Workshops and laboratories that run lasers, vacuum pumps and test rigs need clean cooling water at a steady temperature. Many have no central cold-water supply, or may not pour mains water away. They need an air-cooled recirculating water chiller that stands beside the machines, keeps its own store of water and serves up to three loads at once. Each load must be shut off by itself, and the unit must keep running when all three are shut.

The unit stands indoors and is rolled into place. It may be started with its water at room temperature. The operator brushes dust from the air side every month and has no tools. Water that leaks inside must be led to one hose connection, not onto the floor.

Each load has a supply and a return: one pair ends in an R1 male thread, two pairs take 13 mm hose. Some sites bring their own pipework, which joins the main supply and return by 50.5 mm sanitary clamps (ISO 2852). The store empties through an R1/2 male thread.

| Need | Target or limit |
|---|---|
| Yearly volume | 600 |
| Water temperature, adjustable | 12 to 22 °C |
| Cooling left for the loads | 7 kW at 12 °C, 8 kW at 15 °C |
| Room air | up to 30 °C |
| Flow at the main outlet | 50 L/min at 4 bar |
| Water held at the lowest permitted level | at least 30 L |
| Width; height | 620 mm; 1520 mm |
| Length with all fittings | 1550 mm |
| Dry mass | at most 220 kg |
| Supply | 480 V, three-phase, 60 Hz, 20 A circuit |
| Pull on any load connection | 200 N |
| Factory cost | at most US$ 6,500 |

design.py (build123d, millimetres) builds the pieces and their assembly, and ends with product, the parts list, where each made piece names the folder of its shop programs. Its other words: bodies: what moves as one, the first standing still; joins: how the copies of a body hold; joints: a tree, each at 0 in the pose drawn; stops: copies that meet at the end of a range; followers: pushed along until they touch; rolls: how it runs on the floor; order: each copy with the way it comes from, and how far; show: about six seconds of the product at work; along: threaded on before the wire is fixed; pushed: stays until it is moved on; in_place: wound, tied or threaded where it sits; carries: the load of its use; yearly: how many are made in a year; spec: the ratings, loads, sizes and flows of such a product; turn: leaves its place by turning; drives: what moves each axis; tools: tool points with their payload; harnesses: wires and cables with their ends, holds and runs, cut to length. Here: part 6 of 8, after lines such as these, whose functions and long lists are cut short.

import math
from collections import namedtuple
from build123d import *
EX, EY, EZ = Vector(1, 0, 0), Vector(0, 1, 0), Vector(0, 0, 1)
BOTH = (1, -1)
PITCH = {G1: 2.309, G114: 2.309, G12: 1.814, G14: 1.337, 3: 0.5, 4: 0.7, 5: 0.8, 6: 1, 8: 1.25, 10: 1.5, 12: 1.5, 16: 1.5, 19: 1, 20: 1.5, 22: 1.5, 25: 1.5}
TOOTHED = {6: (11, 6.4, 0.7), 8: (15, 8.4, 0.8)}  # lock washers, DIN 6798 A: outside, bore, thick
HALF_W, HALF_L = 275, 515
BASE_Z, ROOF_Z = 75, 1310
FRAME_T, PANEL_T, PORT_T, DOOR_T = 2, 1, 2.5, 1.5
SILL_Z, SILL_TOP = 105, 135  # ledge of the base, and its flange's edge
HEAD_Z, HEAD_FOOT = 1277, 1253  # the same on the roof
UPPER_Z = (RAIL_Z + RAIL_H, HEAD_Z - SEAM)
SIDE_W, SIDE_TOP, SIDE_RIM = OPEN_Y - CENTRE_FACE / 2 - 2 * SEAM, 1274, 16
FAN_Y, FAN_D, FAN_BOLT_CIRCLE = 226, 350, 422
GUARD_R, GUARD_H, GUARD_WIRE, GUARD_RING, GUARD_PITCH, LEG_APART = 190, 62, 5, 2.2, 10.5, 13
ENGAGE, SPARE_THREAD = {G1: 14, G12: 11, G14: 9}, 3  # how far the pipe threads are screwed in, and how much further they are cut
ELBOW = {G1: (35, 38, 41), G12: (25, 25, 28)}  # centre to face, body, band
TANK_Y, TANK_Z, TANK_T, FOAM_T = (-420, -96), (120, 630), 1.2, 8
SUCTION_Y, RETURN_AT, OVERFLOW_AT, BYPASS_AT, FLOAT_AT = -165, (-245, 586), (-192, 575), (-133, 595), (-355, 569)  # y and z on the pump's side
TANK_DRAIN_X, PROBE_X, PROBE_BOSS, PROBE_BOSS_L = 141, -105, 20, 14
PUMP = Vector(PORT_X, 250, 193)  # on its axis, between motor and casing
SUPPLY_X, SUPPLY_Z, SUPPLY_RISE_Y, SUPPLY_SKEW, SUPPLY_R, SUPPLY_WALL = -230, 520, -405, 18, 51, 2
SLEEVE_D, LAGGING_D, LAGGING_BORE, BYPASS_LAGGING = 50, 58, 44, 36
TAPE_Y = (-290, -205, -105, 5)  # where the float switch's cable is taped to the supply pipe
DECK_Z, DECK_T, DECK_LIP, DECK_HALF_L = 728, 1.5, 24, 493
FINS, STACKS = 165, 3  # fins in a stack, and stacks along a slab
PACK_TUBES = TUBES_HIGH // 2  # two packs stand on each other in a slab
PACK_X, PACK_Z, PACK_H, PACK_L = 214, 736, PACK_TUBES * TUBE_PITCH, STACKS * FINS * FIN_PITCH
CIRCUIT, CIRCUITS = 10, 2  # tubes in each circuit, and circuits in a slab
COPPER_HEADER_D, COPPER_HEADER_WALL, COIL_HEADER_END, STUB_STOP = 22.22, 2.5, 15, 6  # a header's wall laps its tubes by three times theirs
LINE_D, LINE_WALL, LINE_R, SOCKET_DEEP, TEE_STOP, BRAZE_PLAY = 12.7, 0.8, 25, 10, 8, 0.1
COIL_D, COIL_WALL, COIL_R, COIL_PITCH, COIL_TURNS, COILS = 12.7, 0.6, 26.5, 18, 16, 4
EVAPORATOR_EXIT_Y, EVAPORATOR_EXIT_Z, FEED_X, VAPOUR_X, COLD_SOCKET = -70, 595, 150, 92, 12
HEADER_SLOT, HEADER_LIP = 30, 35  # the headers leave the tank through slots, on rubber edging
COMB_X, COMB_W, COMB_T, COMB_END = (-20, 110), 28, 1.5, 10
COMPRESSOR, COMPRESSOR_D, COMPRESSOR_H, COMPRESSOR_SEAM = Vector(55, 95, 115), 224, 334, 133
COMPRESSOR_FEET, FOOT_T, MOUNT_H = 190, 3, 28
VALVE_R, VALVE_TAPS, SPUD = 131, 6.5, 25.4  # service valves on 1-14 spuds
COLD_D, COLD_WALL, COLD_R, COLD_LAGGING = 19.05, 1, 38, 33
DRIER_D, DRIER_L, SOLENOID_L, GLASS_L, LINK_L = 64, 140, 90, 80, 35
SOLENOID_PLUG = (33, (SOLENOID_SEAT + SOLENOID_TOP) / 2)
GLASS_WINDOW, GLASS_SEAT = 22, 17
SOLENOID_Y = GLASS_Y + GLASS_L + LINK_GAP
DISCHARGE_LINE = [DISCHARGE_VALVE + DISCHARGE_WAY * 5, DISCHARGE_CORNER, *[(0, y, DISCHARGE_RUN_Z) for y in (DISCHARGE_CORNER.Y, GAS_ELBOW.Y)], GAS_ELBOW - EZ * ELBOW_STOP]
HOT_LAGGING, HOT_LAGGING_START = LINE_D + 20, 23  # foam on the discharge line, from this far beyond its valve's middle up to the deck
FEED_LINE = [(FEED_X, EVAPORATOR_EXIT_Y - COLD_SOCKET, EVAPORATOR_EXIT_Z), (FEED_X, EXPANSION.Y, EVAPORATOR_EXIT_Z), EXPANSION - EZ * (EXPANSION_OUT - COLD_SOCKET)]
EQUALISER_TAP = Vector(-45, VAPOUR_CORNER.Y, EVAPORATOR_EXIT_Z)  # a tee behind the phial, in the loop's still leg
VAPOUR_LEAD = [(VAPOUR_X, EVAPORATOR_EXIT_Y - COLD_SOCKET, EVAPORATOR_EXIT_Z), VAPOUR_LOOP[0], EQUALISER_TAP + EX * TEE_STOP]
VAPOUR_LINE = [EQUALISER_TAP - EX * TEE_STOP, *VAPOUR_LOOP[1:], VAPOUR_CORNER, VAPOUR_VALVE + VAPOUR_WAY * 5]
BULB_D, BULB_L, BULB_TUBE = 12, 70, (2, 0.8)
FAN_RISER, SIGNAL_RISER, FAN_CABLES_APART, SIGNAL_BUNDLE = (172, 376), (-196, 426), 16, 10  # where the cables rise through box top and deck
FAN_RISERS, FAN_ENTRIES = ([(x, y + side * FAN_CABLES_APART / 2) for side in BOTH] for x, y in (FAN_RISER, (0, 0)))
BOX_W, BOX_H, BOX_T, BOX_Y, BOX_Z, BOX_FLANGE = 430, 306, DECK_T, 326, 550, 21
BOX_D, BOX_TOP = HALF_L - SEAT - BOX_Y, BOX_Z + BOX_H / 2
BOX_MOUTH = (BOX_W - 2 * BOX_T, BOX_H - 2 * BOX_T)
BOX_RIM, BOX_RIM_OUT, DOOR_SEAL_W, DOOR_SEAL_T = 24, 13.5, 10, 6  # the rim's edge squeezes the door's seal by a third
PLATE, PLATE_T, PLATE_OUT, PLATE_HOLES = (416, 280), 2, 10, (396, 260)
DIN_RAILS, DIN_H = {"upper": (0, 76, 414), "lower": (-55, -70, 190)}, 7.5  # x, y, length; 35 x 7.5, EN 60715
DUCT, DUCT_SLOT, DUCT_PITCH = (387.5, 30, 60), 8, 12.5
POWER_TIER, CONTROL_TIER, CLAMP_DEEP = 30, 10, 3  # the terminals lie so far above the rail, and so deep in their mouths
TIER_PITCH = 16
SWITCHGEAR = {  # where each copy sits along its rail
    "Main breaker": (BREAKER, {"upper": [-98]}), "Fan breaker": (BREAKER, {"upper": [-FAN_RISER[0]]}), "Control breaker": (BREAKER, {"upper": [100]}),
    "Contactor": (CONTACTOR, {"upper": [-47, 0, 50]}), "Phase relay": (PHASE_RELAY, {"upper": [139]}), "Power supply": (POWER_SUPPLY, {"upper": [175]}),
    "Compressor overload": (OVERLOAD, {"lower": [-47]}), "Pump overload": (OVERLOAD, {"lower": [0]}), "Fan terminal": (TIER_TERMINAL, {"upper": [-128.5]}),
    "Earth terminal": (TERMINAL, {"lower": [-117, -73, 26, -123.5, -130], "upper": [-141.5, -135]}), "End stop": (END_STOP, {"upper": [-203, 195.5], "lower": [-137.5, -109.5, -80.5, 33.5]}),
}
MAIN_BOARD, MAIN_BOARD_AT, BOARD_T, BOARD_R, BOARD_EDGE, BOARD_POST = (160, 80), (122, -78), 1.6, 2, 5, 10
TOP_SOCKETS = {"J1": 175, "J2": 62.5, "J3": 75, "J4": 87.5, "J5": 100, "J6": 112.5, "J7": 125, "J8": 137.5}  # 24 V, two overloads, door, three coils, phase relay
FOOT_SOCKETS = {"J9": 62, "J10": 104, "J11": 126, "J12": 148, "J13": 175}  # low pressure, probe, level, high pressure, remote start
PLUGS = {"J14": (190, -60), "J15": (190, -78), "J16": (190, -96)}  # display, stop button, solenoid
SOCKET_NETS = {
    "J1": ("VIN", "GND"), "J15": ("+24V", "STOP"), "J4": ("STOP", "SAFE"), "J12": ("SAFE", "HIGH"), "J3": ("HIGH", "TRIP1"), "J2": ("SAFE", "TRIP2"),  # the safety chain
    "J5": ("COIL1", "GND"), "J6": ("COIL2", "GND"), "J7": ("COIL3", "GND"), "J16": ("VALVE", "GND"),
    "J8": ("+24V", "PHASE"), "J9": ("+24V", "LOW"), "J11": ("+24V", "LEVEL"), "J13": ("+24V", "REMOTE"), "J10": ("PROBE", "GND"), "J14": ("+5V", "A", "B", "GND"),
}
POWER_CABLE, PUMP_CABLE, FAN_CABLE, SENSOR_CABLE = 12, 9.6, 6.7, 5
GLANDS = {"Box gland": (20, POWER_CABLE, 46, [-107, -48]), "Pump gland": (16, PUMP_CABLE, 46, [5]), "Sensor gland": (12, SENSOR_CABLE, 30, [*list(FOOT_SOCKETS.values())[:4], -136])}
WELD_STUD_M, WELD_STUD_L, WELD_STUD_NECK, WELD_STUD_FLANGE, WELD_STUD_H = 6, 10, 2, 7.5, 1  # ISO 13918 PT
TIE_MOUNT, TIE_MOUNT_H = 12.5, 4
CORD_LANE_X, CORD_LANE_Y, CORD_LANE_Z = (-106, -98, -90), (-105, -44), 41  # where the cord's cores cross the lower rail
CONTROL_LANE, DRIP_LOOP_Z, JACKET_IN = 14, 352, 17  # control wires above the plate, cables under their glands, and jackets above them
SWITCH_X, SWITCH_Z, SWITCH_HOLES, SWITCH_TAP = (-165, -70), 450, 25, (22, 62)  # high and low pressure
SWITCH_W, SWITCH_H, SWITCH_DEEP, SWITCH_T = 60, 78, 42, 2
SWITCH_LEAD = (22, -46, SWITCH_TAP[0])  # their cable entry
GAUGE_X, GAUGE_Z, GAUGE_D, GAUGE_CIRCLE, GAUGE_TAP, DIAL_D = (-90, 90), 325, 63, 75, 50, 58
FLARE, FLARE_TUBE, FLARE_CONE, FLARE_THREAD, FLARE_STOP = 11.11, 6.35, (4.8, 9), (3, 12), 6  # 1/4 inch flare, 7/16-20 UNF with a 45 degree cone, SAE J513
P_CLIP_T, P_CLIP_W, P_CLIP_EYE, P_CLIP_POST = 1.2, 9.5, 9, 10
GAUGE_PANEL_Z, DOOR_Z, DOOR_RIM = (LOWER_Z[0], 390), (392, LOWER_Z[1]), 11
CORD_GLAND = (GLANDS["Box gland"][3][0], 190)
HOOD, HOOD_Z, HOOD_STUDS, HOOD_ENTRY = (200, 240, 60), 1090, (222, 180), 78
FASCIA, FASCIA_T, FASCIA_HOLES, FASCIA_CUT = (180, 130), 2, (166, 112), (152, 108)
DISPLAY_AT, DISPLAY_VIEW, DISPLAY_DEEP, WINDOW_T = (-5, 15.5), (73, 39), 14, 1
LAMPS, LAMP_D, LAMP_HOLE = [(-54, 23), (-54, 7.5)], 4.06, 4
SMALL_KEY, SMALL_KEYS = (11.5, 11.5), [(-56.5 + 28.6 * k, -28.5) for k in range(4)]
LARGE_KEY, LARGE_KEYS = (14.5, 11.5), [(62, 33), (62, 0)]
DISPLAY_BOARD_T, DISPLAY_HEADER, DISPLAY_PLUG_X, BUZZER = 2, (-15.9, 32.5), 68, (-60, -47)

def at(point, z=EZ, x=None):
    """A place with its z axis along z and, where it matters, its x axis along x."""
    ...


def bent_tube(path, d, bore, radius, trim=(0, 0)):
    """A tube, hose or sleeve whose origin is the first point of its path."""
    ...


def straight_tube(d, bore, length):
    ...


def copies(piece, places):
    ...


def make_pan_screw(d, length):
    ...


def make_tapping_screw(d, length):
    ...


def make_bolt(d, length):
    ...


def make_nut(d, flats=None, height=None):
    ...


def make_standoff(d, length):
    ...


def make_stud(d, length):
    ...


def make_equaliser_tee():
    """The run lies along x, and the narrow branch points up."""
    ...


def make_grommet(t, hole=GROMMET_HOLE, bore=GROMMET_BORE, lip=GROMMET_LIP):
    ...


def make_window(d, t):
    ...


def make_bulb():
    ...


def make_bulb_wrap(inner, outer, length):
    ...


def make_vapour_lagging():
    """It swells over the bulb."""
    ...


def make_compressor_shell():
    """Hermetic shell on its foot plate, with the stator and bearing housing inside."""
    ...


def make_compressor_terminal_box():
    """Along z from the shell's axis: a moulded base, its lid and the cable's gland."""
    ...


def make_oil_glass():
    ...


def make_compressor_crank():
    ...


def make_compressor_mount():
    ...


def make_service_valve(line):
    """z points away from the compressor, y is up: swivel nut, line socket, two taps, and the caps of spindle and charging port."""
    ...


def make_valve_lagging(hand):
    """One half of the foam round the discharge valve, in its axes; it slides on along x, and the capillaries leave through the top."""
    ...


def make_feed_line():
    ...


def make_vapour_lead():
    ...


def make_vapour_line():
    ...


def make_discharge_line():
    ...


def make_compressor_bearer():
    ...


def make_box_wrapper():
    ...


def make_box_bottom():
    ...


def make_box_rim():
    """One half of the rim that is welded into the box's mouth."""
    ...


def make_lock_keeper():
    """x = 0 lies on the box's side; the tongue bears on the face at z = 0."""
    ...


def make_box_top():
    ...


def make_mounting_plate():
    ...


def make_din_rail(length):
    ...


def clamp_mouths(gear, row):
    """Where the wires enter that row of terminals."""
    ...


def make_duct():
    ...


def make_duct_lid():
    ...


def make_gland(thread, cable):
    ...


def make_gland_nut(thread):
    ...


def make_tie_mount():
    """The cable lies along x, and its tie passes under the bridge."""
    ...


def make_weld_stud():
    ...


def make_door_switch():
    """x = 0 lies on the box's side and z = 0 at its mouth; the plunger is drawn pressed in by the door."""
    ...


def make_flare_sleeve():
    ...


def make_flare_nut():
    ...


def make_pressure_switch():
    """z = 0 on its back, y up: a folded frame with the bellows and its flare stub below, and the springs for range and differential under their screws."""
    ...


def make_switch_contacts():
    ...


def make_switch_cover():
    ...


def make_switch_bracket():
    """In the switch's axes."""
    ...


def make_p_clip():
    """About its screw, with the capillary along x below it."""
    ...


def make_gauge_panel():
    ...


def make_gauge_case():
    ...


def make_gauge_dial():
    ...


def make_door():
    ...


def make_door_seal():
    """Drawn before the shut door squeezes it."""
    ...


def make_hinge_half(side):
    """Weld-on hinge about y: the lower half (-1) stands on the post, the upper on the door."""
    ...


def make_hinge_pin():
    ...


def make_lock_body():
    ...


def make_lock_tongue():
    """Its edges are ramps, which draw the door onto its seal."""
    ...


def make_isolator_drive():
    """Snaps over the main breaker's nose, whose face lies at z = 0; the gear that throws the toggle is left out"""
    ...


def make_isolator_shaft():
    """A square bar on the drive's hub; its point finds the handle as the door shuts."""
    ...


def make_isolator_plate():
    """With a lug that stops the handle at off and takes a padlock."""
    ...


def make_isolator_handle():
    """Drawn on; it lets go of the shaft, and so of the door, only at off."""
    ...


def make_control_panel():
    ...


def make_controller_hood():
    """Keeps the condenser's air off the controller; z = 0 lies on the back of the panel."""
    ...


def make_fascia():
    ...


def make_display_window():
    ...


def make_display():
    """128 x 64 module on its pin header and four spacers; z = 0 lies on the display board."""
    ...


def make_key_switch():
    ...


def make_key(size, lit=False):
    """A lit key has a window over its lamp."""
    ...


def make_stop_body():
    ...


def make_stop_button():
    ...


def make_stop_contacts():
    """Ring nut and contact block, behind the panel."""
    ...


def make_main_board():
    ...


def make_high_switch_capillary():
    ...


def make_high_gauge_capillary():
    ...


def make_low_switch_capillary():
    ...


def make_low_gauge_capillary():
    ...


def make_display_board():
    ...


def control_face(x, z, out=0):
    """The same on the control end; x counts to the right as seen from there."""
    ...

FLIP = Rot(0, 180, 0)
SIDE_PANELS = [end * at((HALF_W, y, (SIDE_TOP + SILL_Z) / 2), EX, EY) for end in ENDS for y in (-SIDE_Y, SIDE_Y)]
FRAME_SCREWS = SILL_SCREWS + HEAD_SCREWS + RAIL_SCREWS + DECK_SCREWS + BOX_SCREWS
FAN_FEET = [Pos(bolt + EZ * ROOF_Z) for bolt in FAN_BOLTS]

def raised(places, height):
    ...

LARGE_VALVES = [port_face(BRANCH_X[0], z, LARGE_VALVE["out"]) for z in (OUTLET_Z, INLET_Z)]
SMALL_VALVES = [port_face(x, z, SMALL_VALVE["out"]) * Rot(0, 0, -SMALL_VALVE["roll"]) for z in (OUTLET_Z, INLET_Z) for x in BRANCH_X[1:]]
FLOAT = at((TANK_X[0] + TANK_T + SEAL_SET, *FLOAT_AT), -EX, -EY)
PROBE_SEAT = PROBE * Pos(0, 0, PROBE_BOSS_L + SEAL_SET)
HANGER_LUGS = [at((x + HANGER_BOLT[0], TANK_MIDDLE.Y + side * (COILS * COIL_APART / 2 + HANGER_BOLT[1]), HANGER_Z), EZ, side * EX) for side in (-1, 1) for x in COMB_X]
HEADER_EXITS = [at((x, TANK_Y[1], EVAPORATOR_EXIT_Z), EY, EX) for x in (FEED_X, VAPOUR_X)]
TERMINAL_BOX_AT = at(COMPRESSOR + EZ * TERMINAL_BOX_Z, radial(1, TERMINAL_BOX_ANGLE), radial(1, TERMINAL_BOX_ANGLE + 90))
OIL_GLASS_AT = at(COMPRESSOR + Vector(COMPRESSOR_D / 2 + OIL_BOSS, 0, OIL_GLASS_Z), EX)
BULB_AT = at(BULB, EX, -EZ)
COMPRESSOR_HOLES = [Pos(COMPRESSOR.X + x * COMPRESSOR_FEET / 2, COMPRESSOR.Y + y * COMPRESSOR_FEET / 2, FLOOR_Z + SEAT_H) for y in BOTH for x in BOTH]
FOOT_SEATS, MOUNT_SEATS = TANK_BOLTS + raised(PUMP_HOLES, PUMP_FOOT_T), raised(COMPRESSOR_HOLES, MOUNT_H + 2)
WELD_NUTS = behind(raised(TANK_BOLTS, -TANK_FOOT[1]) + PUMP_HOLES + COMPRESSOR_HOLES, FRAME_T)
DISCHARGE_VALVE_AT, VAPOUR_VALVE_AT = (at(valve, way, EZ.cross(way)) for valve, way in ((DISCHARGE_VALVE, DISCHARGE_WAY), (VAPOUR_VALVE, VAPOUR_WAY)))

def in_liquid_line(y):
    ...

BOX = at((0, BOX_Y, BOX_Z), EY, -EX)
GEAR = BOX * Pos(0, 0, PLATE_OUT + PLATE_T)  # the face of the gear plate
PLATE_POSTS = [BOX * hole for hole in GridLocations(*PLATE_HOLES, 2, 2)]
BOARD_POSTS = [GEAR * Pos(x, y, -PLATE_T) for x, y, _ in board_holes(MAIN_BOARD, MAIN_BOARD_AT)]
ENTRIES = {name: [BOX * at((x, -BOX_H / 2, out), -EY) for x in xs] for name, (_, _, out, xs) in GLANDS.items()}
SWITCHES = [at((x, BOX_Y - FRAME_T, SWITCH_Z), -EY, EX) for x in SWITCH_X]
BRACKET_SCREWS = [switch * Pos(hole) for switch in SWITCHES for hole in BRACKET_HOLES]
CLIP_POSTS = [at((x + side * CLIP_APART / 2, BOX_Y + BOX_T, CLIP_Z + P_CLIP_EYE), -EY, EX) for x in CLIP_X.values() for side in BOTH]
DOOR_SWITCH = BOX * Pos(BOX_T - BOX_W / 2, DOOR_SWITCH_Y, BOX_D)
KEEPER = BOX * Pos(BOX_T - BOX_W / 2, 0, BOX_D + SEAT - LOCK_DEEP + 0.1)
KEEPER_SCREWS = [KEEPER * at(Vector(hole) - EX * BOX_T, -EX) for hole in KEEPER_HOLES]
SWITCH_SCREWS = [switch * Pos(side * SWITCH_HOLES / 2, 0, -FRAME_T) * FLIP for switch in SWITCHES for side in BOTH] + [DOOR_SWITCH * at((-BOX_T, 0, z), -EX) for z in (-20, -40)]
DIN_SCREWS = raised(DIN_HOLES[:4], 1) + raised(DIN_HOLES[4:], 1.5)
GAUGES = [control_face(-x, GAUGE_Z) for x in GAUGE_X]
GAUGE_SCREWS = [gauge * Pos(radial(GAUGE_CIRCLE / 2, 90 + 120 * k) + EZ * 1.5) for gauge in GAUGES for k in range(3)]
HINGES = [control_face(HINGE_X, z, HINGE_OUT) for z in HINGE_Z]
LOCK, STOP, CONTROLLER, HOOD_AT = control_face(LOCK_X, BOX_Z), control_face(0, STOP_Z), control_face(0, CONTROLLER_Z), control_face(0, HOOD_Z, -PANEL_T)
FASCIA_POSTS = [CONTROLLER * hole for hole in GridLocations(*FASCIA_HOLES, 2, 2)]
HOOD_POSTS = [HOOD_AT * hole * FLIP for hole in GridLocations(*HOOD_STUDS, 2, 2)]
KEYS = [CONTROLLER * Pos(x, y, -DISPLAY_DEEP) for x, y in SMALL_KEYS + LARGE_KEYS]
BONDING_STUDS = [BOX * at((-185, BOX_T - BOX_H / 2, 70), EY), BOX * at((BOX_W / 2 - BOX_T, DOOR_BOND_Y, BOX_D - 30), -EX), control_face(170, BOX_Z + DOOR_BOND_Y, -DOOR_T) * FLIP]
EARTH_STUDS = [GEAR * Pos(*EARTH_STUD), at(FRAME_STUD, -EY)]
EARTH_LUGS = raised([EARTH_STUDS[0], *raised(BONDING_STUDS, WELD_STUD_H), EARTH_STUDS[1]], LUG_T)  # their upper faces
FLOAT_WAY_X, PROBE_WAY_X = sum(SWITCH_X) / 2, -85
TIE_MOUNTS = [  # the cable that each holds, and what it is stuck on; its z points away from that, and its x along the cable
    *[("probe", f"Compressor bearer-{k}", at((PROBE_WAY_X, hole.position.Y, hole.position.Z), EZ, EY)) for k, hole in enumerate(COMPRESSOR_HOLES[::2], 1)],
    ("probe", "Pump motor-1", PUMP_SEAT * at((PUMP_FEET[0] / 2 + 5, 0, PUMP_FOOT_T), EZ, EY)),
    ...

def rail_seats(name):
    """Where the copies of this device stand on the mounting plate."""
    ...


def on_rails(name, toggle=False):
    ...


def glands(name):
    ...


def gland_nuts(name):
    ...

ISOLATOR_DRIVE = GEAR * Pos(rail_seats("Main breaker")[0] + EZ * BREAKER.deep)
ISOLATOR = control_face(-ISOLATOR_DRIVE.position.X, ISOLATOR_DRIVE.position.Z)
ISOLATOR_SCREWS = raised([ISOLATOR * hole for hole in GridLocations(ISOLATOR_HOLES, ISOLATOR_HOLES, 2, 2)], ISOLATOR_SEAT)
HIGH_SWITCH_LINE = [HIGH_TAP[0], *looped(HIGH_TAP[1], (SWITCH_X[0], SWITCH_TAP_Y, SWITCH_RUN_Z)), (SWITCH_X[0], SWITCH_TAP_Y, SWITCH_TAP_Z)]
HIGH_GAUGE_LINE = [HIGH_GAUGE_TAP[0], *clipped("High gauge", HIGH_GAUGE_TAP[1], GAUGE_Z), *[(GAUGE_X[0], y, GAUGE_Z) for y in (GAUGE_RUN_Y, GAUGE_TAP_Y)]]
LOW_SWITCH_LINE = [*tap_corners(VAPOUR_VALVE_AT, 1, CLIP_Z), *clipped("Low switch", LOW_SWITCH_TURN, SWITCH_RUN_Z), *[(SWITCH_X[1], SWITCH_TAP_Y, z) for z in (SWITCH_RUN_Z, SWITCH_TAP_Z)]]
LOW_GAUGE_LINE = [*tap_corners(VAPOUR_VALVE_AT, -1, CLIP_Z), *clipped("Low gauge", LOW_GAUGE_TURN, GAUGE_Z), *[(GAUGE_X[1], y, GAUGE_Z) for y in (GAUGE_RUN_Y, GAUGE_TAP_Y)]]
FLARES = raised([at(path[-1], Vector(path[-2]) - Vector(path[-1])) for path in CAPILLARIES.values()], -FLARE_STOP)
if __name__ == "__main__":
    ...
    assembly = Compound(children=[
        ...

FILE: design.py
        *copies(straight_tube(10, 5.3, 1), raised(HANGER_LUGS, COMB_T)),  # Hanger washer
        *copies(make_bolt(5, 10), raised(HANGER_LUGS, COMB_T + 1)),  # Hanger bolt
        Pos(FEED_LINE[0]) * make_feed_line(),  # Feed line-1
        Pos(FEED_LINE[0]) * bent_tube(FEED_LINE, COLD_LAGGING, COLD_D, COLD_R, (13, 13)),  # Feed lagging-1
        Pos(VAPOUR_LEAD[0]) * make_vapour_lead(),  # Vapour lead-1
        Pos(EQUALISER_TAP) * make_equaliser_tee(),  # Equaliser tee-1
        Pos(VAPOUR_LINE[0]) * make_vapour_line(),  # Vapour line-1
        Pos(VAPOUR_LEAD[0]) * make_vapour_lagging(),  # Vapour lagging-1
        *copies(straight_tube(HEADER_LIP + 1, COPPER_HEADER_D, EVAPORATOR_EXIT_Y - 2 - TANK_Y[1]), raised(HEADER_EXITS, 3)),  # Header lagging
        BULB_AT * make_bulb(),  # Sensing phial-1
        *copies(make_bulb_wrap(0, 0.4, 8), [BULB_AT * Pos(0, 0, z) for z in (10, BULB_L - 18)]),  # Phial strap
        Pos(DISCHARGE_LINE[0]) * make_discharge_line(),  # Discharge line-1
        Pos(DISCHARGE_LINE[0]) * bent_tube(DISCHARGE_LINE, HOT_LAGGING, LINE_D, LINE_R, (HOT_LAGGING_START - 5, DISCHARGE_LINE[-1].Z - DECK_Z + 4)),  # Discharge lagging-1
        DISCHARGE_VALVE_AT * make_valve_lagging(1),  # Left valve lagging-1
        DISCHARGE_VALVE_AT * make_valve_lagging(-1),  # Right valve lagging-1
        *copies(make_compressor_bearer(), [hole * Pos(-hole.position.X, 0) for hole in COMPRESSOR_HOLES[::2]]),  # Compressor bearer
        *copies(make_nut(8, 14, 6.5), WELD_NUTS),  # Weld nut
        Pos(COMPRESSOR) * make_compressor_shell(),  # Compressor shell-1
        Pos(COMPRESSOR) * make_compressor_crank(),  # Compressor crank-1
        TERMINAL_BOX_AT * make_compressor_terminal_box(),  # Compressor terminal box-1
        OIL_GLASS_AT * make_oil_glass(),  # Oil glass-1
        OIL_GLASS_AT * Pos(0, 0, 4) * make_window(GLASS_WINDOW, 3),  # Oil window-1
        *copies(make_compressor_mount(), COMPRESSOR_HOLES),  # Compressor mount
        *copies(straight_tube(11, 8.5, MOUNT_H), COMPRESSOR_HOLES),  # Mount sleeve
        *copies(straight_tube(24, 8.4, 2), raised(COMPRESSOR_HOLES, MOUNT_H)),  # Mount washer
        *copies(make_bolt(8, 40), raised(MOUNT_SEATS, TOOTHED[8][2])),  # Mount bolt
        DISCHARGE_VALVE_AT * make_service_valve(LINE_D),  # Discharge valve-1
        VAPOUR_VALVE_AT * make_service_valve(COLD_D),  # Suction valve-1

        BOX * make_box_wrapper(),  # Box wrapper-1
        BOX * Pos(0, -BOX_H / 2) * make_box_bottom(),  # Box bottom-1
        BOX * Pos(0, BOX_H / 2) * Rot(0, 0, 180) * make_box_top(),  # Box top-1
        *copies(make_box_rim(), [BOX * Rot(0, 0, angle) * Pos(0, BOX_MOUTH[1] / 2, BOX_D + BOX_RIM_OUT - BOX_RIM) for angle in (0, 180)]),  # Box rim
        KEEPER * make_lock_keeper(),  # Lock keeper-1
        *copies(make_standoff(4, PLATE_OUT), PLATE_POSTS),  # Plate standoff
        GEAR * Pos(0, 0, -PLATE_T) * make_mounting_plate(),  # Mounting plate-1
        *copies(make_pan_screw(4, 6), SWITCH_SCREWS + DIN_SCREWS + raised(PLATE_POSTS, PLATE_OUT + PLATE_T) + KEEPER_SCREWS + BRACKET_SCREWS + raised(CLIP_POSTS, P_CLIP_POST + 2 * P_CLIP_T)),  # Box screw
        GEAR * Pos(*DIN_RAILS["upper"][:2]) * make_din_rail(DIN_RAILS["upper"][2]),  # Upper DIN rail-1
        GEAR * Pos(*DIN_RAILS["lower"][:2]) * make_din_rail(DIN_RAILS["lower"][2]),  # Lower DIN rail-1
        GEAR * make_duct(),  # Wiring duct-1
        GEAR * Pos(0, 0, DUCT[2]) * make_duct_lid(),  # Duct lid-1
        *on_rails("Main breaker", toggle=True),  # Main breaker
        *on_rails("Fan breaker", toggle=True),  # Fan breaker
        *on_rails("Control breaker", toggle=True),  # Control breaker
        *on_rails("Contactor"),  # Contactor
        *on_rails("Phase relay"),  # Phase relay
        *on_rails("Power supply"),  # Power supply
        *on_rails("Earth terminal"),  # Earth terminal
        *on_rails("Fan terminal"),  # Fan terminal
        *on_rails("End stop"),  # End stop
        *on_rails("Compressor overload"),  # Compressor overload
        *on_rails("Pump overload"),  # Pump overload
        *copies(make_standoff(3, BOARD_POST), BOARD_POSTS),  # Board standoff
        GEAR * Pos(*MAIN_BOARD_AT, BOARD_POST - PLATE_T) * make_main_board(),  # Main board-1
        *copies(make_stud(6, 16), raised(EARTH_STUDS, -PLATE_T)),  # Earth stud
        *copies(make_weld_stud(), BONDING_STUDS),  # Bonding stud
        *copies(straight_tube(*TOOTHED[6]), EARTH_LUGS + raised(FAN_FEET, GUARD_WIRE + 3)),  # Toothed washer
        *copies(make_nut(6), raised(EARTH_LUGS, TOOTHED[6][2])),  # Earth nut
        *glands("Box gland"),  # Box gland
        *gland_nuts("Box gland"),  # Box gland nut
        *glands("Pump gland"),  # Pump gland
        *gland_nuts("Pump gland"),  # Pump gland nut
        *glands("Sensor gland"),  # Sensor gland
        *gland_nuts("Sensor gland"),  # Sensor gland nut
        *copies(make_tie_mount(), [place for *_, place in TIE_MOUNTS]),  # Tie mount
        DOOR_SWITCH * make_door_switch(),  # Door switch-1
        *copies(make_switch_bracket(), SWITCHES),  # Switch bracket
        SWITCHES[0] * make_pressure_switch(),  # High pressure switch-1
        SWITCHES[0] * make_switch_contacts(),  # High switch contacts-1
        SWITCHES[0] * make_switch_cover(),  # High switch cover-1
        SWITCHES[1] * make_pressure_switch(),  # Low pressure switch-1
        SWITCHES[1] * make_switch_contacts(),  # Low switch contacts-1
        SWITCHES[1] * make_switch_cover(),  # Low switch cover-1
        *copies(make_pan_screw(3, 6), raised(SWITCHES, SWITCH_DEEP + SWITCH_T)),  # Switch cover screw
        Pos(HIGH_SWITCH_LINE[0]) * make_high_switch_capillary(),  # High switch capillary-1
        Pos(HIGH_GAUGE_LINE[0]) * make_high_gauge_capillary(),  # High gauge capillary-1
        Pos(LOW_SWITCH_LINE[0]) * make_low_switch_capillary(),  # Low switch capillary-1
        Pos(LOW_GAUGE_LINE[0]) * make_low_gauge_capillary(),  # Low gauge capillary-1
        *copies(make_flare_sleeve(), FLARES),  # Flare sleeve
        *copies(make_flare_nut(), FLARES),  # Flare nut
        *copies(make_standoff(4, P_CLIP_POST), CLIP_POSTS),  # Clip standoff
        *copies(make_p_clip(), raised(CLIP_POSTS, P_CLIP_POST)),  # Capillary clip
        control_face(0, sum(GAUGE_PANEL_Z) / 2) * make_gauge_panel(),  # Gauge panel-1
        *copies(make_gauge_case(), GAUGES),  # Gauge case
        *copies(make_gauge_dial(), GAUGES),  # Gauge dial
        *copies(make_window(DIAL_D, 1.5), raised(GAUGES, 4)),  # Gauge window
        *copies(make_tapping_screw(2.9, 6.5), GAUGE_SCREWS),  # Gauge screw
        control_face(*CORD_GLAND) * make_gland(25, POWER_CABLE),  # Cord gland-1
        control_face(*CORD_GLAND, -PANEL_T) * FLIP * make_gland_nut(25),  # Cord gland nut-1
        control_face(0, sum(DOOR_Z) / 2) * make_door(),  # Door-1
        control_face(0, BOX_Z, -DOOR_T - DOOR_SEAL_T) * make_door_seal(),  # Door seal-1
        *copies(make_hinge_half(-1), HINGES),  # Hinge post half
        *copies(make_hinge_half(1), HINGES),  # Hinge door half
        *copies(make_hinge_pin(), [Pos(hinge.position) for hinge in HINGES]),  # Hinge pin
        LOCK * make_lock_body(),  # Lock body-1
        LOCK * Pos(0, 0, -DOOR_T) * FLIP * make_nut(19, 24, 4),  # Lock nut-1
        LOCK * make_lock_tongue(),  # Lock tongue-1
        ISOLATOR_DRIVE * make_isolator_drive(),  # Isolator drive-1
        ISOLATOR_DRIVE * make_isolator_shaft(),  # Isolator shaft-1
        ISOLATOR * make_isolator_plate(),  # Isolator plate-1
        ISOLATOR * make_isolator_handle(),  # Isolator handle-1
        *copies(make_tapping_screw(4.2, 9.5), ISOLATOR_SCREWS),  # Isolator screw
        control_face(0, sum(UPPER_Z) / 2) * make_control_panel(),  # Control panel-1
        CONTROLLER * make_fascia(),  # Fascia-1
        CONTROLLER * Pos(*DISPLAY_AT) * make_display_window(),  # Display window-1
        *copies(make_stud(LAMP_D, 14), [CONTROLLER * Pos(x, y, FASCIA_T + 0.5 - 14) for x, y in LAMPS]),  # Light pipe
        *copies(make_standoff(3, DISPLAY_DEEP), [post * FLIP for post in FASCIA_POSTS]),  # Fascia standoff
        CONTROLLER * Pos(0, 0, -DISPLAY_DEEP - DISPLAY_BOARD_T) * make_display_board(),  # Display board-1
        CONTROLLER * Pos(*DISPLAY_AT, -DISPLAY_DEEP) * make_display(),  # Display-1
        *copies(make_key_switch(), KEYS),  # Key switch
        *copies(make_key(SMALL_KEY), KEYS[:4]),  # Menu key
        *copies(make_key(LARGE_KEY, lit=True), KEYS[4:]),  # Run key
        *copies(make_pan_screw(3, 6), raised(BOARD_POSTS, BOARD_POST + BOARD_T) + raised(FASCIA_POSTS, FASCIA_T) + [post * FLIP for post in raised(FASCIA_POSTS, -DISPLAY_DEEP - DISPLAY_BOARD_T)]),  # Board screw
        STOP * make_stop_body(),  # Stop body-1
        STOP * make_stop_button(),  # Stop button-1
        STOP * make_stop_contacts(),  # Stop contacts-1
        HOOD_AT * make_controller_hood(),  # Controller hood-1
        HOOD_AT * at((HOOD_ENTRY, -HOOD[1] / 2, -HOOD[2] / 2), EY) * make_grommet(PANEL_T),  # Hood grommet-1
        *copies(make_stud(4, 8), raised(HOOD_POSTS, -PANEL_T)),  # Hood stud
        *copies(make_nut(4), raised(HOOD_POSTS, PANEL_T)),  # Hood nut
    ])


# ---------------------------------------------------------------- product

PAINT, STAINLESS, BLACK, FOAM = "#d9dbd6 paint", "stainless steel", "black paint", "#34353a plastic"
STEEL, GALVANISED, S304 = "steel DC01", "galvanised steel DX51D", "stainless steel 304"


def made(material, finish, *names, **more):
    return {name: {"folder": name.lower().replace(" ", "_"), "material": material, "finish": finish, **more} for name in names}


def unit(what, material, finish, grams, *threads, **more):
    return {"bought": what, "material": material, "finish": finish, "grams": grams, **({"threads": list(threads)} if threads else {}), **more}


def male(d, start, end, way=EZ, through=(0, 0, 0)):
    return {"male": True, "d": d, "pitch": PITCH[d], "from": Vector(through) + way * start, "to": Vector(through) + way * end}


def female(*where):
    return {**male(*where), "male": False}


def taper(*where):
    """A male pipe thread that seals by itself, ISO 7-1 R."""
    return {**male(*where), "taper": "1:16"}


def outer_end(thread, length, kind=taper):
    return kind(thread, length, length - ENGAGE[thread] - SPARE_THREAD)


def both_ends(thread, length):
    return [taper(thread, 0, ENGAGE[thread] + SPARE_THREAD), outer_end(thread, length)]


def fitting(what, thread, grams, *ways):
    return unit(what, S304, STAINLESS, grams, *[female(thread, ELBOW[thread][0], ELBOW[thread][0] - ENGAGE[thread] - 0.5, way) for way in ways])


def ball_valve(name, what, valve, finish, grams):
    thread, half = valve["thread"], valve["length"] / 2
    return {f"{name} valve body": unit(what, "brass", finish, grams, *[female(thread, half, half - ENGAGE[thread] - 1, side * EZ) for side in BOTH]),
            f"{name} valve lever": unit(what, "brass", "nickel", round(0.26 * grams)), f"{name} valve grip": unit(what, "PVC", "#e5342e plastic", round(0.02 * grams))}


def valve_parts(size, k, *parts):
    return [f"{size} valve {part}-{k}" for part in parts or ("body", "lever", "grip")]


def flare_thread(tip, way):
    return male(FLARE, *FLARE_THREAD, -way, tip)


def pressure_switch(name, span):
    what = f"refrigerant pressure switch {span}, 1/4 flare, 24 V 1 A, with cable"
    return {f"{name} pressure switch": unit(what, "steel", "zinc steel", 270, flare_thread((0, -SWITCH_TAP[1], SWITCH_TAP[0]), -EY), female(3, SWITCH_DEEP, SWITCH_DEEP - 8),
                                            *[female(4, 0, 8, EZ, (side * SWITCH_HOLES / 2, 0, 0)) for side in BOTH]),
            f"{name} switch contacts": unit(what, "PA6 V0", "#2238b8 plastic", 35), f"{name} switch cover": unit(what, "PC", "clear", 25)}


def lagging(grams, finish=FOAM):
    return unit("self-adhesive foam lagging tape 50 x 3", "foam", finish, grams)


def hose(what, finish, grams):
    return unit(what, "rubber EPDM", finish, grams)


def some(name, *numbers):
    return [f"{name}-{k}" for k in numbers]


def every(name, count, first=1):
    return some(name, *range(first, first + count))


def to(names, host, how):
    return [[name, host, how] for name in names]


def paired(names, hosts, how):
    return [[name, host, how] for name, host in zip(names, hosts, strict=True)]


def chain(how, *names):
    return paired(names[:-1], names[1:], how)


def listed(names):
    return [names] if isinstance(names, str) else list(names)


def put(names, way=None, travel=40):
    return {"put": listed(names), **({} if way is None else {"from": way, "travel": travel})}


def led(names, *moves):
    return {"put": listed(names), "path": list(moves)}


def wound(names):
    return {"put": listed(names), "in_place": "wound"}


def group(name, *steps):
    return {"group": name, "steps": list(steps)}


def driven(name, places, first=1, travel=20):
    """A step for each way that these fasteners go in."""
    ways = {}
    for k, place in enumerate(places, first):
        ways.setdefault(tuple(round(v, 4) + 0.0 for v in place.z_axis.direction), []).append(f"{name}-{k}")
    return [put(names, way, travel) for way, names in ways.items()]


def tie_mounts(host):
    return [put(f"Tie mount-{k}", place.z_axis.direction, 8) for k, (_, on, place) in enumerate(TIE_MOUNTS, 1) if on == host]


def earth_nut(k, *moves):
    """With its washer, over the wire's lug."""
    return [led(f"{name}-{k}", EARTH_LUGS[k - 1].z_axis.direction * 15, *moves) for name in ("Toothed washer", "Earth nut")]


def frame_screws(places):
    return driven("Frame screw", places, FRAME_SCREWS.index(places[0]) + 1, 30)


def joint(name, kind, place, axis, span=None, on="frame", **more):
    """It moves the body of the same name."""
    return {"name": name, "type": kind, "on": on, "moves": name, "at": place.position, "axis": axis, **({"range": span} if span else {}), **more}


def slab(number):
    """Lacing, expanding and brazing one condenser slab."""
    side, half = BOTH[number - 1], lambda name, count: every(name, count, 1 + count * (number - 1))
    first, *others = half("Fin pack", 2 * STACKS)
    return group(f"slab {number}",
                 put(first), *[put(pack, EZ, PACK_H + 10) for pack in others], put(f"End sheet-{2 * number - 1}", -side * EY), put(f"End sheet-{2 * number}", side * EY),
                 put(half("Hairpin", PACK_TUBES), -EY, 950), put(half("Return bend", PACK_TUBES - CIRCUITS) + half("Gas stub", CIRCUITS) + half("Liquid stub", CIRCUITS), EY),
                 put([f"Gas header-{number}", f"Liquid header-{number}"], -side * EX), put(half("Copper cap", 4)[::2], -EZ), put(half("Copper cap", 4)[1::2], EZ, 20),
                 put([f"Gas branch-{number}", f"Liquid branch-{number}"], -side * EX))


def circuit(k):
    """The copies of one condenser circuit, from its liquid header up to its gas header."""
    count, number = CIRCUIT // 2, k // CIRCUITS + 1
    first, *hairpins = every("Hairpin", count, 1 + count * k)
    tubes = [copy for pair in zip(every("Return bend", count - 1, 1 + (count - 1) * k), hairpins) for copy in pair]
    return [f"Liquid header-{number}", f"Liquid stub-{k + 1}", first, *tubes, f"Gas stub-{k + 1}", f"Gas header-{number}"]


def coil_parts(k):
    return [f"Lower evaporator coil-{k}", f"Coil coupling-{k}", f"Upper evaporator coil-{k}"]


def manifold(k):
    return group(f"manifold {k}",
                 put(f"Manifold tube-{k}"), put([f"Large branch-{k}", *every("Small branch", 2, 2 * k - 1)], -EY), put(f"Manifold cap-{k}", EX), put(f"Manifold reducer-{k}", -EX),
                 put(f"Manifold elbow-{k}", -EX), put(f"Manifold ferrule-{k}", EY), put(f"Strap-{k}", -BOTH[k - 1] * EZ),
                 put(valve_parts("Large", k), -EY), *[put(valve_parts("Small", j), -EY) for j in (2 * k - 1, 2 * k)],
                 put([f"Load nipple-{k}", *every("Load tail", 2, 2 * k - 1)], -EY), wound(f"Thread tape-{k}"))


def tilted_in(names, edge, outward, angle, moves):
    """It leaves by tilting outward about a level edge."""
    return {**led(names, *moves), "turn": {"at": edge, "axis": EZ.cross(outward), "angle": angle}}

def side_panels(first, outward):
    """The panels are stood on their pins; then each latch is hooked under the roof, bolt first, and snapped home."""
    up = EZ.rotate(Axis((0, 0, 0), EZ.cross(outward)), -LATCH_TILT)
    latches = [tilted_in([f"Latch housing-{k}", f"Latch slide-{k}"], outward * HALF_W + EZ * HEAD_Z, outward, -LATCH_TILT, [up * -20, outward * 40]) for k in range(2 * first - 1, 2 * first + 3)]
    return [tilted_in(every("Side panel", 2, first), PANEL_HEELS[first - 1].position, outward, PANEL_TILT / 2, [EZ * 7, outward * 60]), *latches]


RAIL_OF = {f"{name}-{k}": rail for name, (_, rails) in SWITCHGEAR.items() for k, rail in enumerate([rail for rail, xs in rails.items() for _ in xs], 1)}
GLAND_SIZES = {"Cord": (25, 17), "Box": (20, 11), "Pump": (16, 7), "Sensor": (12, 4)}  # thread, grams
PANEL_TILT, LATCH_TILT = 20, 15
FEED_TUBES = ["Outer feed tube-2", "Inner feed tube-2", "Inner feed tube-1", "Outer feed tube-1"]
COMB_PAIRS = [every("Coil hanger", 2), *[every("Coil spacer", 2, k) for k in range(1, 2 * COILS - 1, 2)], every("Coil hanger", 2, 3)]
BALL_VALVES = {(size, k): valve for size, valves in (("Large", LARGE_VALVES), ("Small", SMALL_VALVES)) for k, valve in enumerate(valves, 1)}
PANEL_HEELS = [panel * Pos(0, (SILL_Z - SIDE_TOP) / 2) for panel in SIDE_PANELS]
PITCH.update({SPUD: 1.814, FLARE: 1.27})
CASTOR = "low swivel castor with brake, plate 68 x 76, 50 x 34 nylon, 150 kg"
FAN = "axial fan 350 with basket guard, external-rotor motor 480 V 3-phase 150 W, 1640 rpm, 2900 m3/h, thermal contact, with cable"
PUMP_UNIT = "stainless two-stage centrifugal pump G1, 66 L/min at 5 bar, motor 480 V 3-phase 1100 W, 3450 rpm, IP55, with cable"
COMPRESSOR_UNIT = "hermetic piston compressor R407C, motor 480 V 3-phase 3750 W, 8 A, with thermal protector and cable"
EXPANSION_UNIT = "thermostatic expansion valve R407C 11 kW, MOP +15 C, solder 12.7 x 19.05, external equaliser 6, with capillary and phial"  # its MOP charge caps the suction pressure while the water is warm
GLASS_UNIT = "moisture indicator, solder 12.7"
LATCH = "flush slide latch 34 x 54, snap-in, sprung"
CLAMP = "sanitary clamp 50.5 with wing nut"
GATE_VALVE = "gate valve Rp1/2, female, handwheel 50, 16 bar"
GAUGE = "refrigerant pressure gauge 63, front flange, back entry 1/4 flare"
HINGE = "weld-on hinge 10 x 60 with drive-in pin"
LOCK_UNIT = "quarter-turn cam lock 19 x 32"
DRIVE_UNIT = "rotary drive for a 3-pole rail breaker, with square shaft 8"
HANDLE_UNIT = "door-coupling rotary handle 64 x 64, red on yellow, padlockable, with door interlock"
KEY = "tact switch 6 x 6 with cap"
STOP_UNIT = "emergency stop 22, mushroom 40, two break contacts 24 V 3 A"

# ---------------------------------------------------------------- wiring

PHASES, EARTH = ("brown", "black", "grey"), "green-yellow"
BOND = f"4 mm2 {EARTH} 600 V"
PANEL_WIRED, BOX_WIRED, BOX_FITTED = "End stop-6", "Door switch-1", "@electrical box"  # the steps after which wires are laid
WIRE_FERRULE, CORE_SLACK, CONTACT_SLACK, COIL_AMPS = 5, 1.06, 5, 0.23
FAN_CHAIN = {"COIL3": 1, "COOL1": 3, "COOL2": 2}  # the nets before, between and behind the fans' thermal contacts, and their tiers on the fan terminal


def on_plate(x, y, z):
    return (GEAR * Pos(x, y, z)).position


def wire_end(copy, by, point, out, **more):
    return {"on": copy, "by": by, "at": Vector(point), "out": out, **more}


def ferrules(copy, row, pole=None, above=0):
    """In one pole of a row of terminals, or in all of them."""
    name, number = copy.rsplit("-", 1)
    gear = SWITCHGEAR[name][0]
    side, mouths = gear.rows[row][0], clamp_mouths(gear, row)
    mouth = rail_seats(name)[int(number) - 1] + ((mouths[0] + mouths[-1]) / 2 if pole is None else mouths[pole])
    spread = {"row": -EX, "pitch": gear.wide / 3} if pole is None and len(mouths) > 1 else {}
    return wire_end(copy, "ferrule", on_plate(mouth.X, mouth.Y - side * CLAMP_DEEP, mouth.Z + above), side * EZ, **spread)


def on_board(ref, board="Main board-1", **more):
    return {"board": board, "ref": ref, **more}


def ring_lug(k, out):
    stud = BONDING_STUDS[k - 1] * Pos(0, 0, WELD_STUD_H)
    return wire_end(f"Bonding stud-{k}", "ring M6", stud.position, out, row=stud.z_axis.direction)


def in_gland(name, k=1):
    return {"by": f"{name}-{k}", "at": ENTRIES[name][k - 1].position - EZ * 6, "along": EZ}


def ties(cable, d, aside=0):
    """The holds of a bundle of that diameter on its tie mounts."""
    seats = {k: place * Pos(0, aside, TIE_MOUNT_H + d / 2) for k, (held, _, place) in enumerate(TIE_MOUNTS, 1) if held == cable}
    return {f"tie {k}": {"tie": f"Tie mount-{k}", "at": seat.position, "along": seat.x_axis.direction} for k, seat in seats.items()}


def dressed(*via, duct=False):
    return {"via": list(via), "dressed": True, **({"in": "Wiring duct-1"} if duct else {})}


def through_duct(first, last, lane):
    """From end a to end b by the nearest slots: along a lane (y, z) in the duct, or straight across it."""
    corners = []
    for point, other in ((first, last), (last, first)):
        start, aim = ((GEAR.inverse() * Pos(p)).position for p in (point, other))
        y, z = lane or (aim.Y, aim.Z)
        slot, share = DUCT_PITCH * round(start.X / DUCT_PITCH), (math.copysign(DUCT[1] / 2, start.Y) - start.Y) / (y - start.Y)
        way = Vector((min(max(start.X, slot - 1.5), slot + 1.5) - start.X) / share, y - start.Y, z - start.Z)
        corners.append(on_plate(*(start + way * (1 if lane else share))))
    return dressed("a", *corners, "b", duct=bool(lane))


def link(name, first, last, way, net, wire, amps=0, after=PANEL_WIRED, **holds):
    return {"name": name, "after": after, "ends": {"a": first, "b": last}, "holds": holds, "runs": [way], "wires": [[net, "a.1", "b.1", wire, amps]]}


def duct_link(name, first, last, lane, *wire):
    return link(name, first, last, through_duct(first["at"], last["at"], lane), *wire)


def jumper(name, first, last, lane, *wire):
    """A bow over the upper rail; a pole that takes two wires has a twin ferrule."""
    return link(name, first, last, dressed("a", *[on_plate(-pole["at"].X, *lane) for pole in (first, last)], "b"), *wire)


def poles(copy, row, above=0):
    return [ferrules(copy, row, k, above) for k in range(3)]


def phase_links(name, nets, firsts, lasts, mm2, amps, lanes=(None,) * 3, lay=duct_link):
    return [lay(f"{name} L{k}", first, last, lane, f"{nets}{k}", f"{mm2} mm2 {colour} 600 V", amps) for k, (colour, first, last, lane) in enumerate(zip(PHASES, firsts, lasts, lanes), 1)]


def control_pair(name, ref, far, amps, lane=None, way=None, after=PANEL_WIRED):
    """Insulated for the mains, whose wires lie in the same duct."""
    mouth = on_plate(TOP_SOCKETS[ref], MAIN_BOARD_AT[1] + MAIN_BOARD[1] / 2, CONTROL_LANE)
    return {"name": name, "after": after, "ends": {"a": on_board(ref), "b": far}, "runs": [way or through_duct(mouth, far["at"], None if lane is None else (lane, CONTROL_LANE))],
            "wires": [[net, f"a.{k}", f"b.{k}", f"0.5 mm2 {'white' if net == 'GND' else 'blue'} 600 V", amps] for k, net in enumerate(SOCKET_NETS[ref], 1)]}


def power_cable(name, after, far, way, holds, jacket, clamps, nets, mm2, d, amps, leads=(), contact=()):
    """Phases, earth and the two nets of a thermal contact, if there is one. The jacket ends inside the box; from there the cores go on singly to their clamps, the long ones sleeved and dressed along their leads."""
    cores = [*[(f"{nets}{k}", colour, amps) for k, colour in enumerate(PHASES, 1)], ("PE", EARTH, 0), *[(net, colour, COIL_AMPS) for net, colour in zip(contact, ("red", "white"))]]
    cores = [[net, str(k), str(k), colour, load] for k, (net, colour, load) in enumerate(cores, 1)]
    ends = {core[0]: clamp for core, clamp in zip(cores, clamps)}
    tails = [["jacket", round(CORE_SLACK * (clamp["at"] + clamp["out"] * WIRE_FERRULE - jacket).length) + CONTACT_SLACK * (net in contact), net] for net, clamp in ends.items()]
    tails[:len(leads)] = [{**dressed("jacket", *lead, net), "cover": "orange sleeve"} for lead, net in zip(leads, ends)]
    return {"name": name, "after": after, "ends": {"far": far, "jacket": {"by": "strip", "at": jacket, "along": -clamps[0]["out"]}, **ends}, "holds": holds, "runs": [way, *tails],
            "cables": [{"kind": f"{len(cores)}x{mm2} 600 V {'mains cord' if nets == 'IN' else 'cable'}", "d": d, "from": "far", "to": "jacket", "cores": cores}],
            "wires": [[net, f"jacket.{pin}", f"{net}.1", f"{mm2} mm2 {colour} 600 V", load] for net, pin, _, colour, load in cores]}


def gland_cable(name, after, far, way, gland, clamps, nets, mm2, amps, leads=(), **holds):
    hold = in_gland(*gland)
    return power_cable(name, after, far, ["far", *way, "gland", JACKET_IN, "jacket"], {**holds, "gland": hold}, hold["at"] + EZ * JACKET_IN, clamps, nets, mm2, GLANDS[gland[0]][1], amps, leads)


def supply_cord():
    """Its phases pass the lower rail and the duct and end on the main breaker itself, so that nothing else stays live when that is off (EN 60204-1)."""
    entry, clamps = control_face(*CORD_GLAND).position, poles("Main breaker-1", "foot")
    lanes = [[on_plate(x, y, CORD_LANE_Z) for y in CORD_LANE_Y] for x in CORD_LANE_X]
    leads = [lane + through_duct(lane[-1], clamp["at"], None)["via"][1:-1] for lane, clamp in zip(lanes, clamps)]
    return gland_cable("Supply cord", "@gauge panel", {"by": "open", "at": entry + EY * 60, "out": -EY}, [50, "panel", 340], ("Box gland", 1), [*clamps, ferrules("Earth terminal-1", "foot")],
                       "IN", 2.5, 11, leads, panel={"by": "Cord gland-1", "at": entry + EY * 10, "along": EY})


def fan_cable(k, side):
    """Along a rib of the guard to its grommet in the roof, and beside the other fan's cable along coil cover and end sheet down to the fan breaker."""
    aside, guard = side * FAN_CABLE / 2, ROOF_Z + GUARD_H
    riser, coil = Vector(*FAN_RISERS[k - 1]), ties("fans", FAN_CABLE, -aside)
    holds = {**{f"rib {j}": {"tie": f"Fan guard-{k}", "at": (0, side * (FAN_Y - r), guard + FAN_CABLE / 2), "along": EY} for j, r in enumerate((81, 165), 1)}, **coil,
             "roof": {"by": f"Roof grommet-{k}", "at": (*FAN_ENTRIES[k - 1], ROOF_Z), "along": EZ}, "deck": {"by": f"Small grommet-{k}", "at": riser + EZ * DECK_Z, "along": EZ}}
    way = ["far", 66, "rib 1", 85, "rib 2", 100, "roof", *[step for length, tie in zip((280, 136, 136, 140, 116, 116, 116), coil) for step in (length, tie)], 130 - 5 * side, "deck", 29, "jacket"]
    contact = list(FAN_CHAIN)[k - 1:k + 1]
    clamps = [*poles("Fan breaker-1", "top", aside / 2), ferrules(f"Earth terminal-{5 + k}", "top"), *[ferrules("Fan terminal-1", f"top {FAN_CHAIN[net]}", above=aside / 2) for net in contact]]
    return power_cable(f"Fan cable {k}", "Fan guard-2", wire_end(f"Fan stator-{k}", "lead", (0, side * (FAN_Y - 16), guard + 1), -side * EY), way, holds, riser + EZ * (BOX_TOP - 4),
                       clamps, "FAN", 0.5, FAN_CABLE, 0.35, contact=contact)


def fan_coil_wires():
    """The fan contactor's coil is fed by way of the fan terminal, through both thermal contacts."""
    coil, (first, _, last) = ferrules("Contactor-3", "control"), FAN_CHAIN
    pair, tiers = control_pair("Coil pair 3", "J7", coil, COIL_AMPS, 10), {**ferrules("Fan terminal-1", "foot 1", above=TIER_PITCH / 2), "row": EY, "pitch": TIER_PITCH}
    ((*_, wire, amps), ground), (_, entry, outlet, _) = pair["wires"], pair["runs"][0]["via"]
    fork, (_, onto_lane, off_lane, _) = outlet - EX * 25, through_duct(coil["at"], tiers["at"], (4, 25))["via"]
    return {**pair, "ends": {**pair["ends"], "c": tiers}, "holds": {"fork": {"at": fork, "along": EX}},
            "runs": [dressed(*via, duct=True) for via in (("a", entry, "fork"), ("fork", outlet, "b"), ("fork", onto_lane, off_lane, "c"))],
            "wires": [[first, "a.1", "c.1", wire, amps], [last, "c.2", "b.1", wire, amps], ground]}


def signal_cable(ref, last, kind, d, amps, colours=("brown", "blue")):
    return {"kind": f"{kind} cable", "d": d, "from": ref, "to": last, "cores": [[net, str(k), str(k), colour, amps] for k, (net, colour) in enumerate(zip(SOCKET_NETS[ref], colours), 1)]}


def sensor_cable(name, after, ref, far, way, low, amps, holds={}):
    """It comes up into its gland from a drip loop at the height low."""
    gland = in_gland("Sensor gland", list(FOOT_SOCKETS).index(ref) + 1)
    return {"name": name, "after": after, "ends": {"far": far, ref: on_board(ref)}, "holds": {**holds, "gland": gland},
            "runs": [dressed("far", *way, (gland["at"].X, gland["at"].Y, low), "gland"), ["gland", 38, ref]], "cables": [signal_cable(ref, "far", "2x0.5", SENSOR_CABLE, amps)]}


def switch_cable(name, ref, switch, amps):
    entry = (switch * Pos(SWITCH_LEAD)).position
    return sensor_cable(f"{name} pressure cable", BOX_WIRED, ref, wire_end(f"{name} pressure switch-1", "lead", entry, -EZ), [(entry.X, entry.Y, DRIP_LOOP_Z)], DRIP_LOOP_Z, amps)


def probe_cable():
    """Over the compressor's bearers and the pump's foot, clear of any water in the base."""
    holds = ties("probe", SENSOR_CABLE)
    (*bearers, foot), (low, *_, last) = holds, (hold["at"] for hold in holds.values())
    way = [(PROBE_X, -38, PUMP.Z), (PROBE_WAY_X, -38, low.Z), *reversed(bearers), (PROBE_WAY_X, 280, low.Z), (last.X, 320, last.Z), foot, (last.X, 368, last.Z), (PROBE_WAY_X, 356, 160), (PROBE_WAY_X, 356, 280)]
    return sensor_cable("Probe cable", BOX_FITTED, "J10", wire_end("Temperature probe-1", "lead", (PROBE_SEAT * Pos(0, 0, 22)).position, EY), way, 315, 0.001, holds)


def float_cable():
    """Taped along the supply pipe, then behind the riser to the back of the box."""
    wall, off, lean = ties("float", SENSOR_CABLE), TIE_MOUNT_H + SENSOR_CABLE / 2, (SLEEVE_D + SENSOR_CABLE) / math.sqrt(8)
    tapes = {f"tape {k}": {"by": "tape", "on": "Supply lagging-1", "at": (SUPPLY_X - lean, y, SUPPLY_Z + lean), "along": EY} for k, y in enumerate(TAPE_Y, 1)}
    way = [(-205, *FLOAT_AT), (SUPPLY_X - lean, -345, SUPPLY_Z + lean + 4), *tapes, (-238, 55, 550), (-185, 75, 552), *[(FLOAT_WAY_X, y, 552) for y in (200, BOX_Y - off)], *wall, (FLOAT_WAY_X, BOX_Y - off, DRIP_LOOP_Z)]
    return sensor_cable("Float cable", BOX_FITTED, "J11", wire_end("Float switch-1", "lead", (FLOAT * Pos(0, 0, 16)).position, -EX), way, DRIP_LOOP_Z, 0.01, {**tapes, **wall})


def control_cables():
    """Display, stop button and solenoid: one bundle from the main board's plugs up through the deck."""
    entry, plug = (HOOD_AT * Pos(HOOD_ENTRY, -HOOD[1] / 2, -HOOD[2] / 2)).position, (in_liquid_line(SOLENOID_Y) * Pos(SOLENOID_PLUG[0] + 14, SOLENOID_PLUG[1], SOLENOID_L / 2)).position
    ends = {**{ref: on_board(ref) for ref in PLUGS}, "display": on_board("J1", "Display board-1", after="Stop contacts-1"), "solenoid": wire_end("Solenoid coil-1", "screw", plug, -EX),
            "stop": wire_end("Stop contacts-1", "screw", (STOP * Pos(15, 0, -36)).position, -EX, row=EZ, pitch=10, after="Stop contacts-1")}
    wall, deck = ties("signals", SIGNAL_BUNDLE), ties("solenoid", SENSOR_CABLE)
    holds = {**wall, **deck, "top": {"by": "Box grommet-1", "at": (*SIGNAL_RISER, BOX_TOP), "along": EZ}, "deck": {"by": "Grommet-3", "at": (*SIGNAL_RISER, DECK_Z), "along": EZ},
             "hood": {"by": "Hood grommet-1", "at": entry, "along": EZ}}
    (lower, upper), (first, second, third) = wall, deck
    runs = [*[[ref, length, lower] for ref, length in zip(PLUGS, (100, 110, 130))], [lower, 91, upper, 75, "top", 25, "deck"], {"via": ["deck", 340, "hood"], "cover": "spiral"},
            ["hood", 105, "display"], ["hood", 85, "stop"], ["deck", 148, first, 127, second, 122, third, 124, "solenoid"]]
    return {"name": "Control cables", "after": "@control panel", "ends": ends, "holds": holds, "runs": runs,
            "cables": [signal_cable("J14", "display", "4x0.14 screened", 4.4, 0.15, ("brown", "green", "yellow", "white")), signal_cable("J15", "stop", "2x0.5", SENSOR_CABLE, 1.3),
                       signal_cable("J16", "solenoid", "2x0.34", SENSOR_CABLE, 0.63)]}


BUS = ("Main breaker-1", "Contactor-1", "Contactor-2", "Contactor-3", "Control breaker-1")
HARNESSES = [
    # Mains
    *[wire for k, amps in enumerate((11, 3, 0.9, 0.2), 1)
      for wire in phase_links(f"Jumper {k}", "L", poles(BUS[k - 1], "top"), poles(BUS[k], "top"), 2.5, amps, [(145, DIN_H + POWER_TIER + z) for z in (-12, 0, 12)], jumper)],
    *phase_links("Compressor link", "KC", poles("Contactor-1", "foot"), poles("Compressor overload-1", "top"), 2.5, 8),
    *phase_links("Pump link", "KP", poles("Contactor-2", "foot"), poles("Pump overload-1", "top"), 2.5, 2.1),
    *phase_links("Fan link", "KF", poles("Contactor-3", "foot"), poles("Fan breaker-1", "foot"), 2.5, 0.7, [(5, 45), (-3, 50), (5, 55)]),
    *phase_links("Phase relay link", "Q", poles("Control breaker-1", "foot"), poles("Phase relay-1", "foot"), 0.75, 0.2, [(4, 28), (-4, 37.5), (4, 47)]),
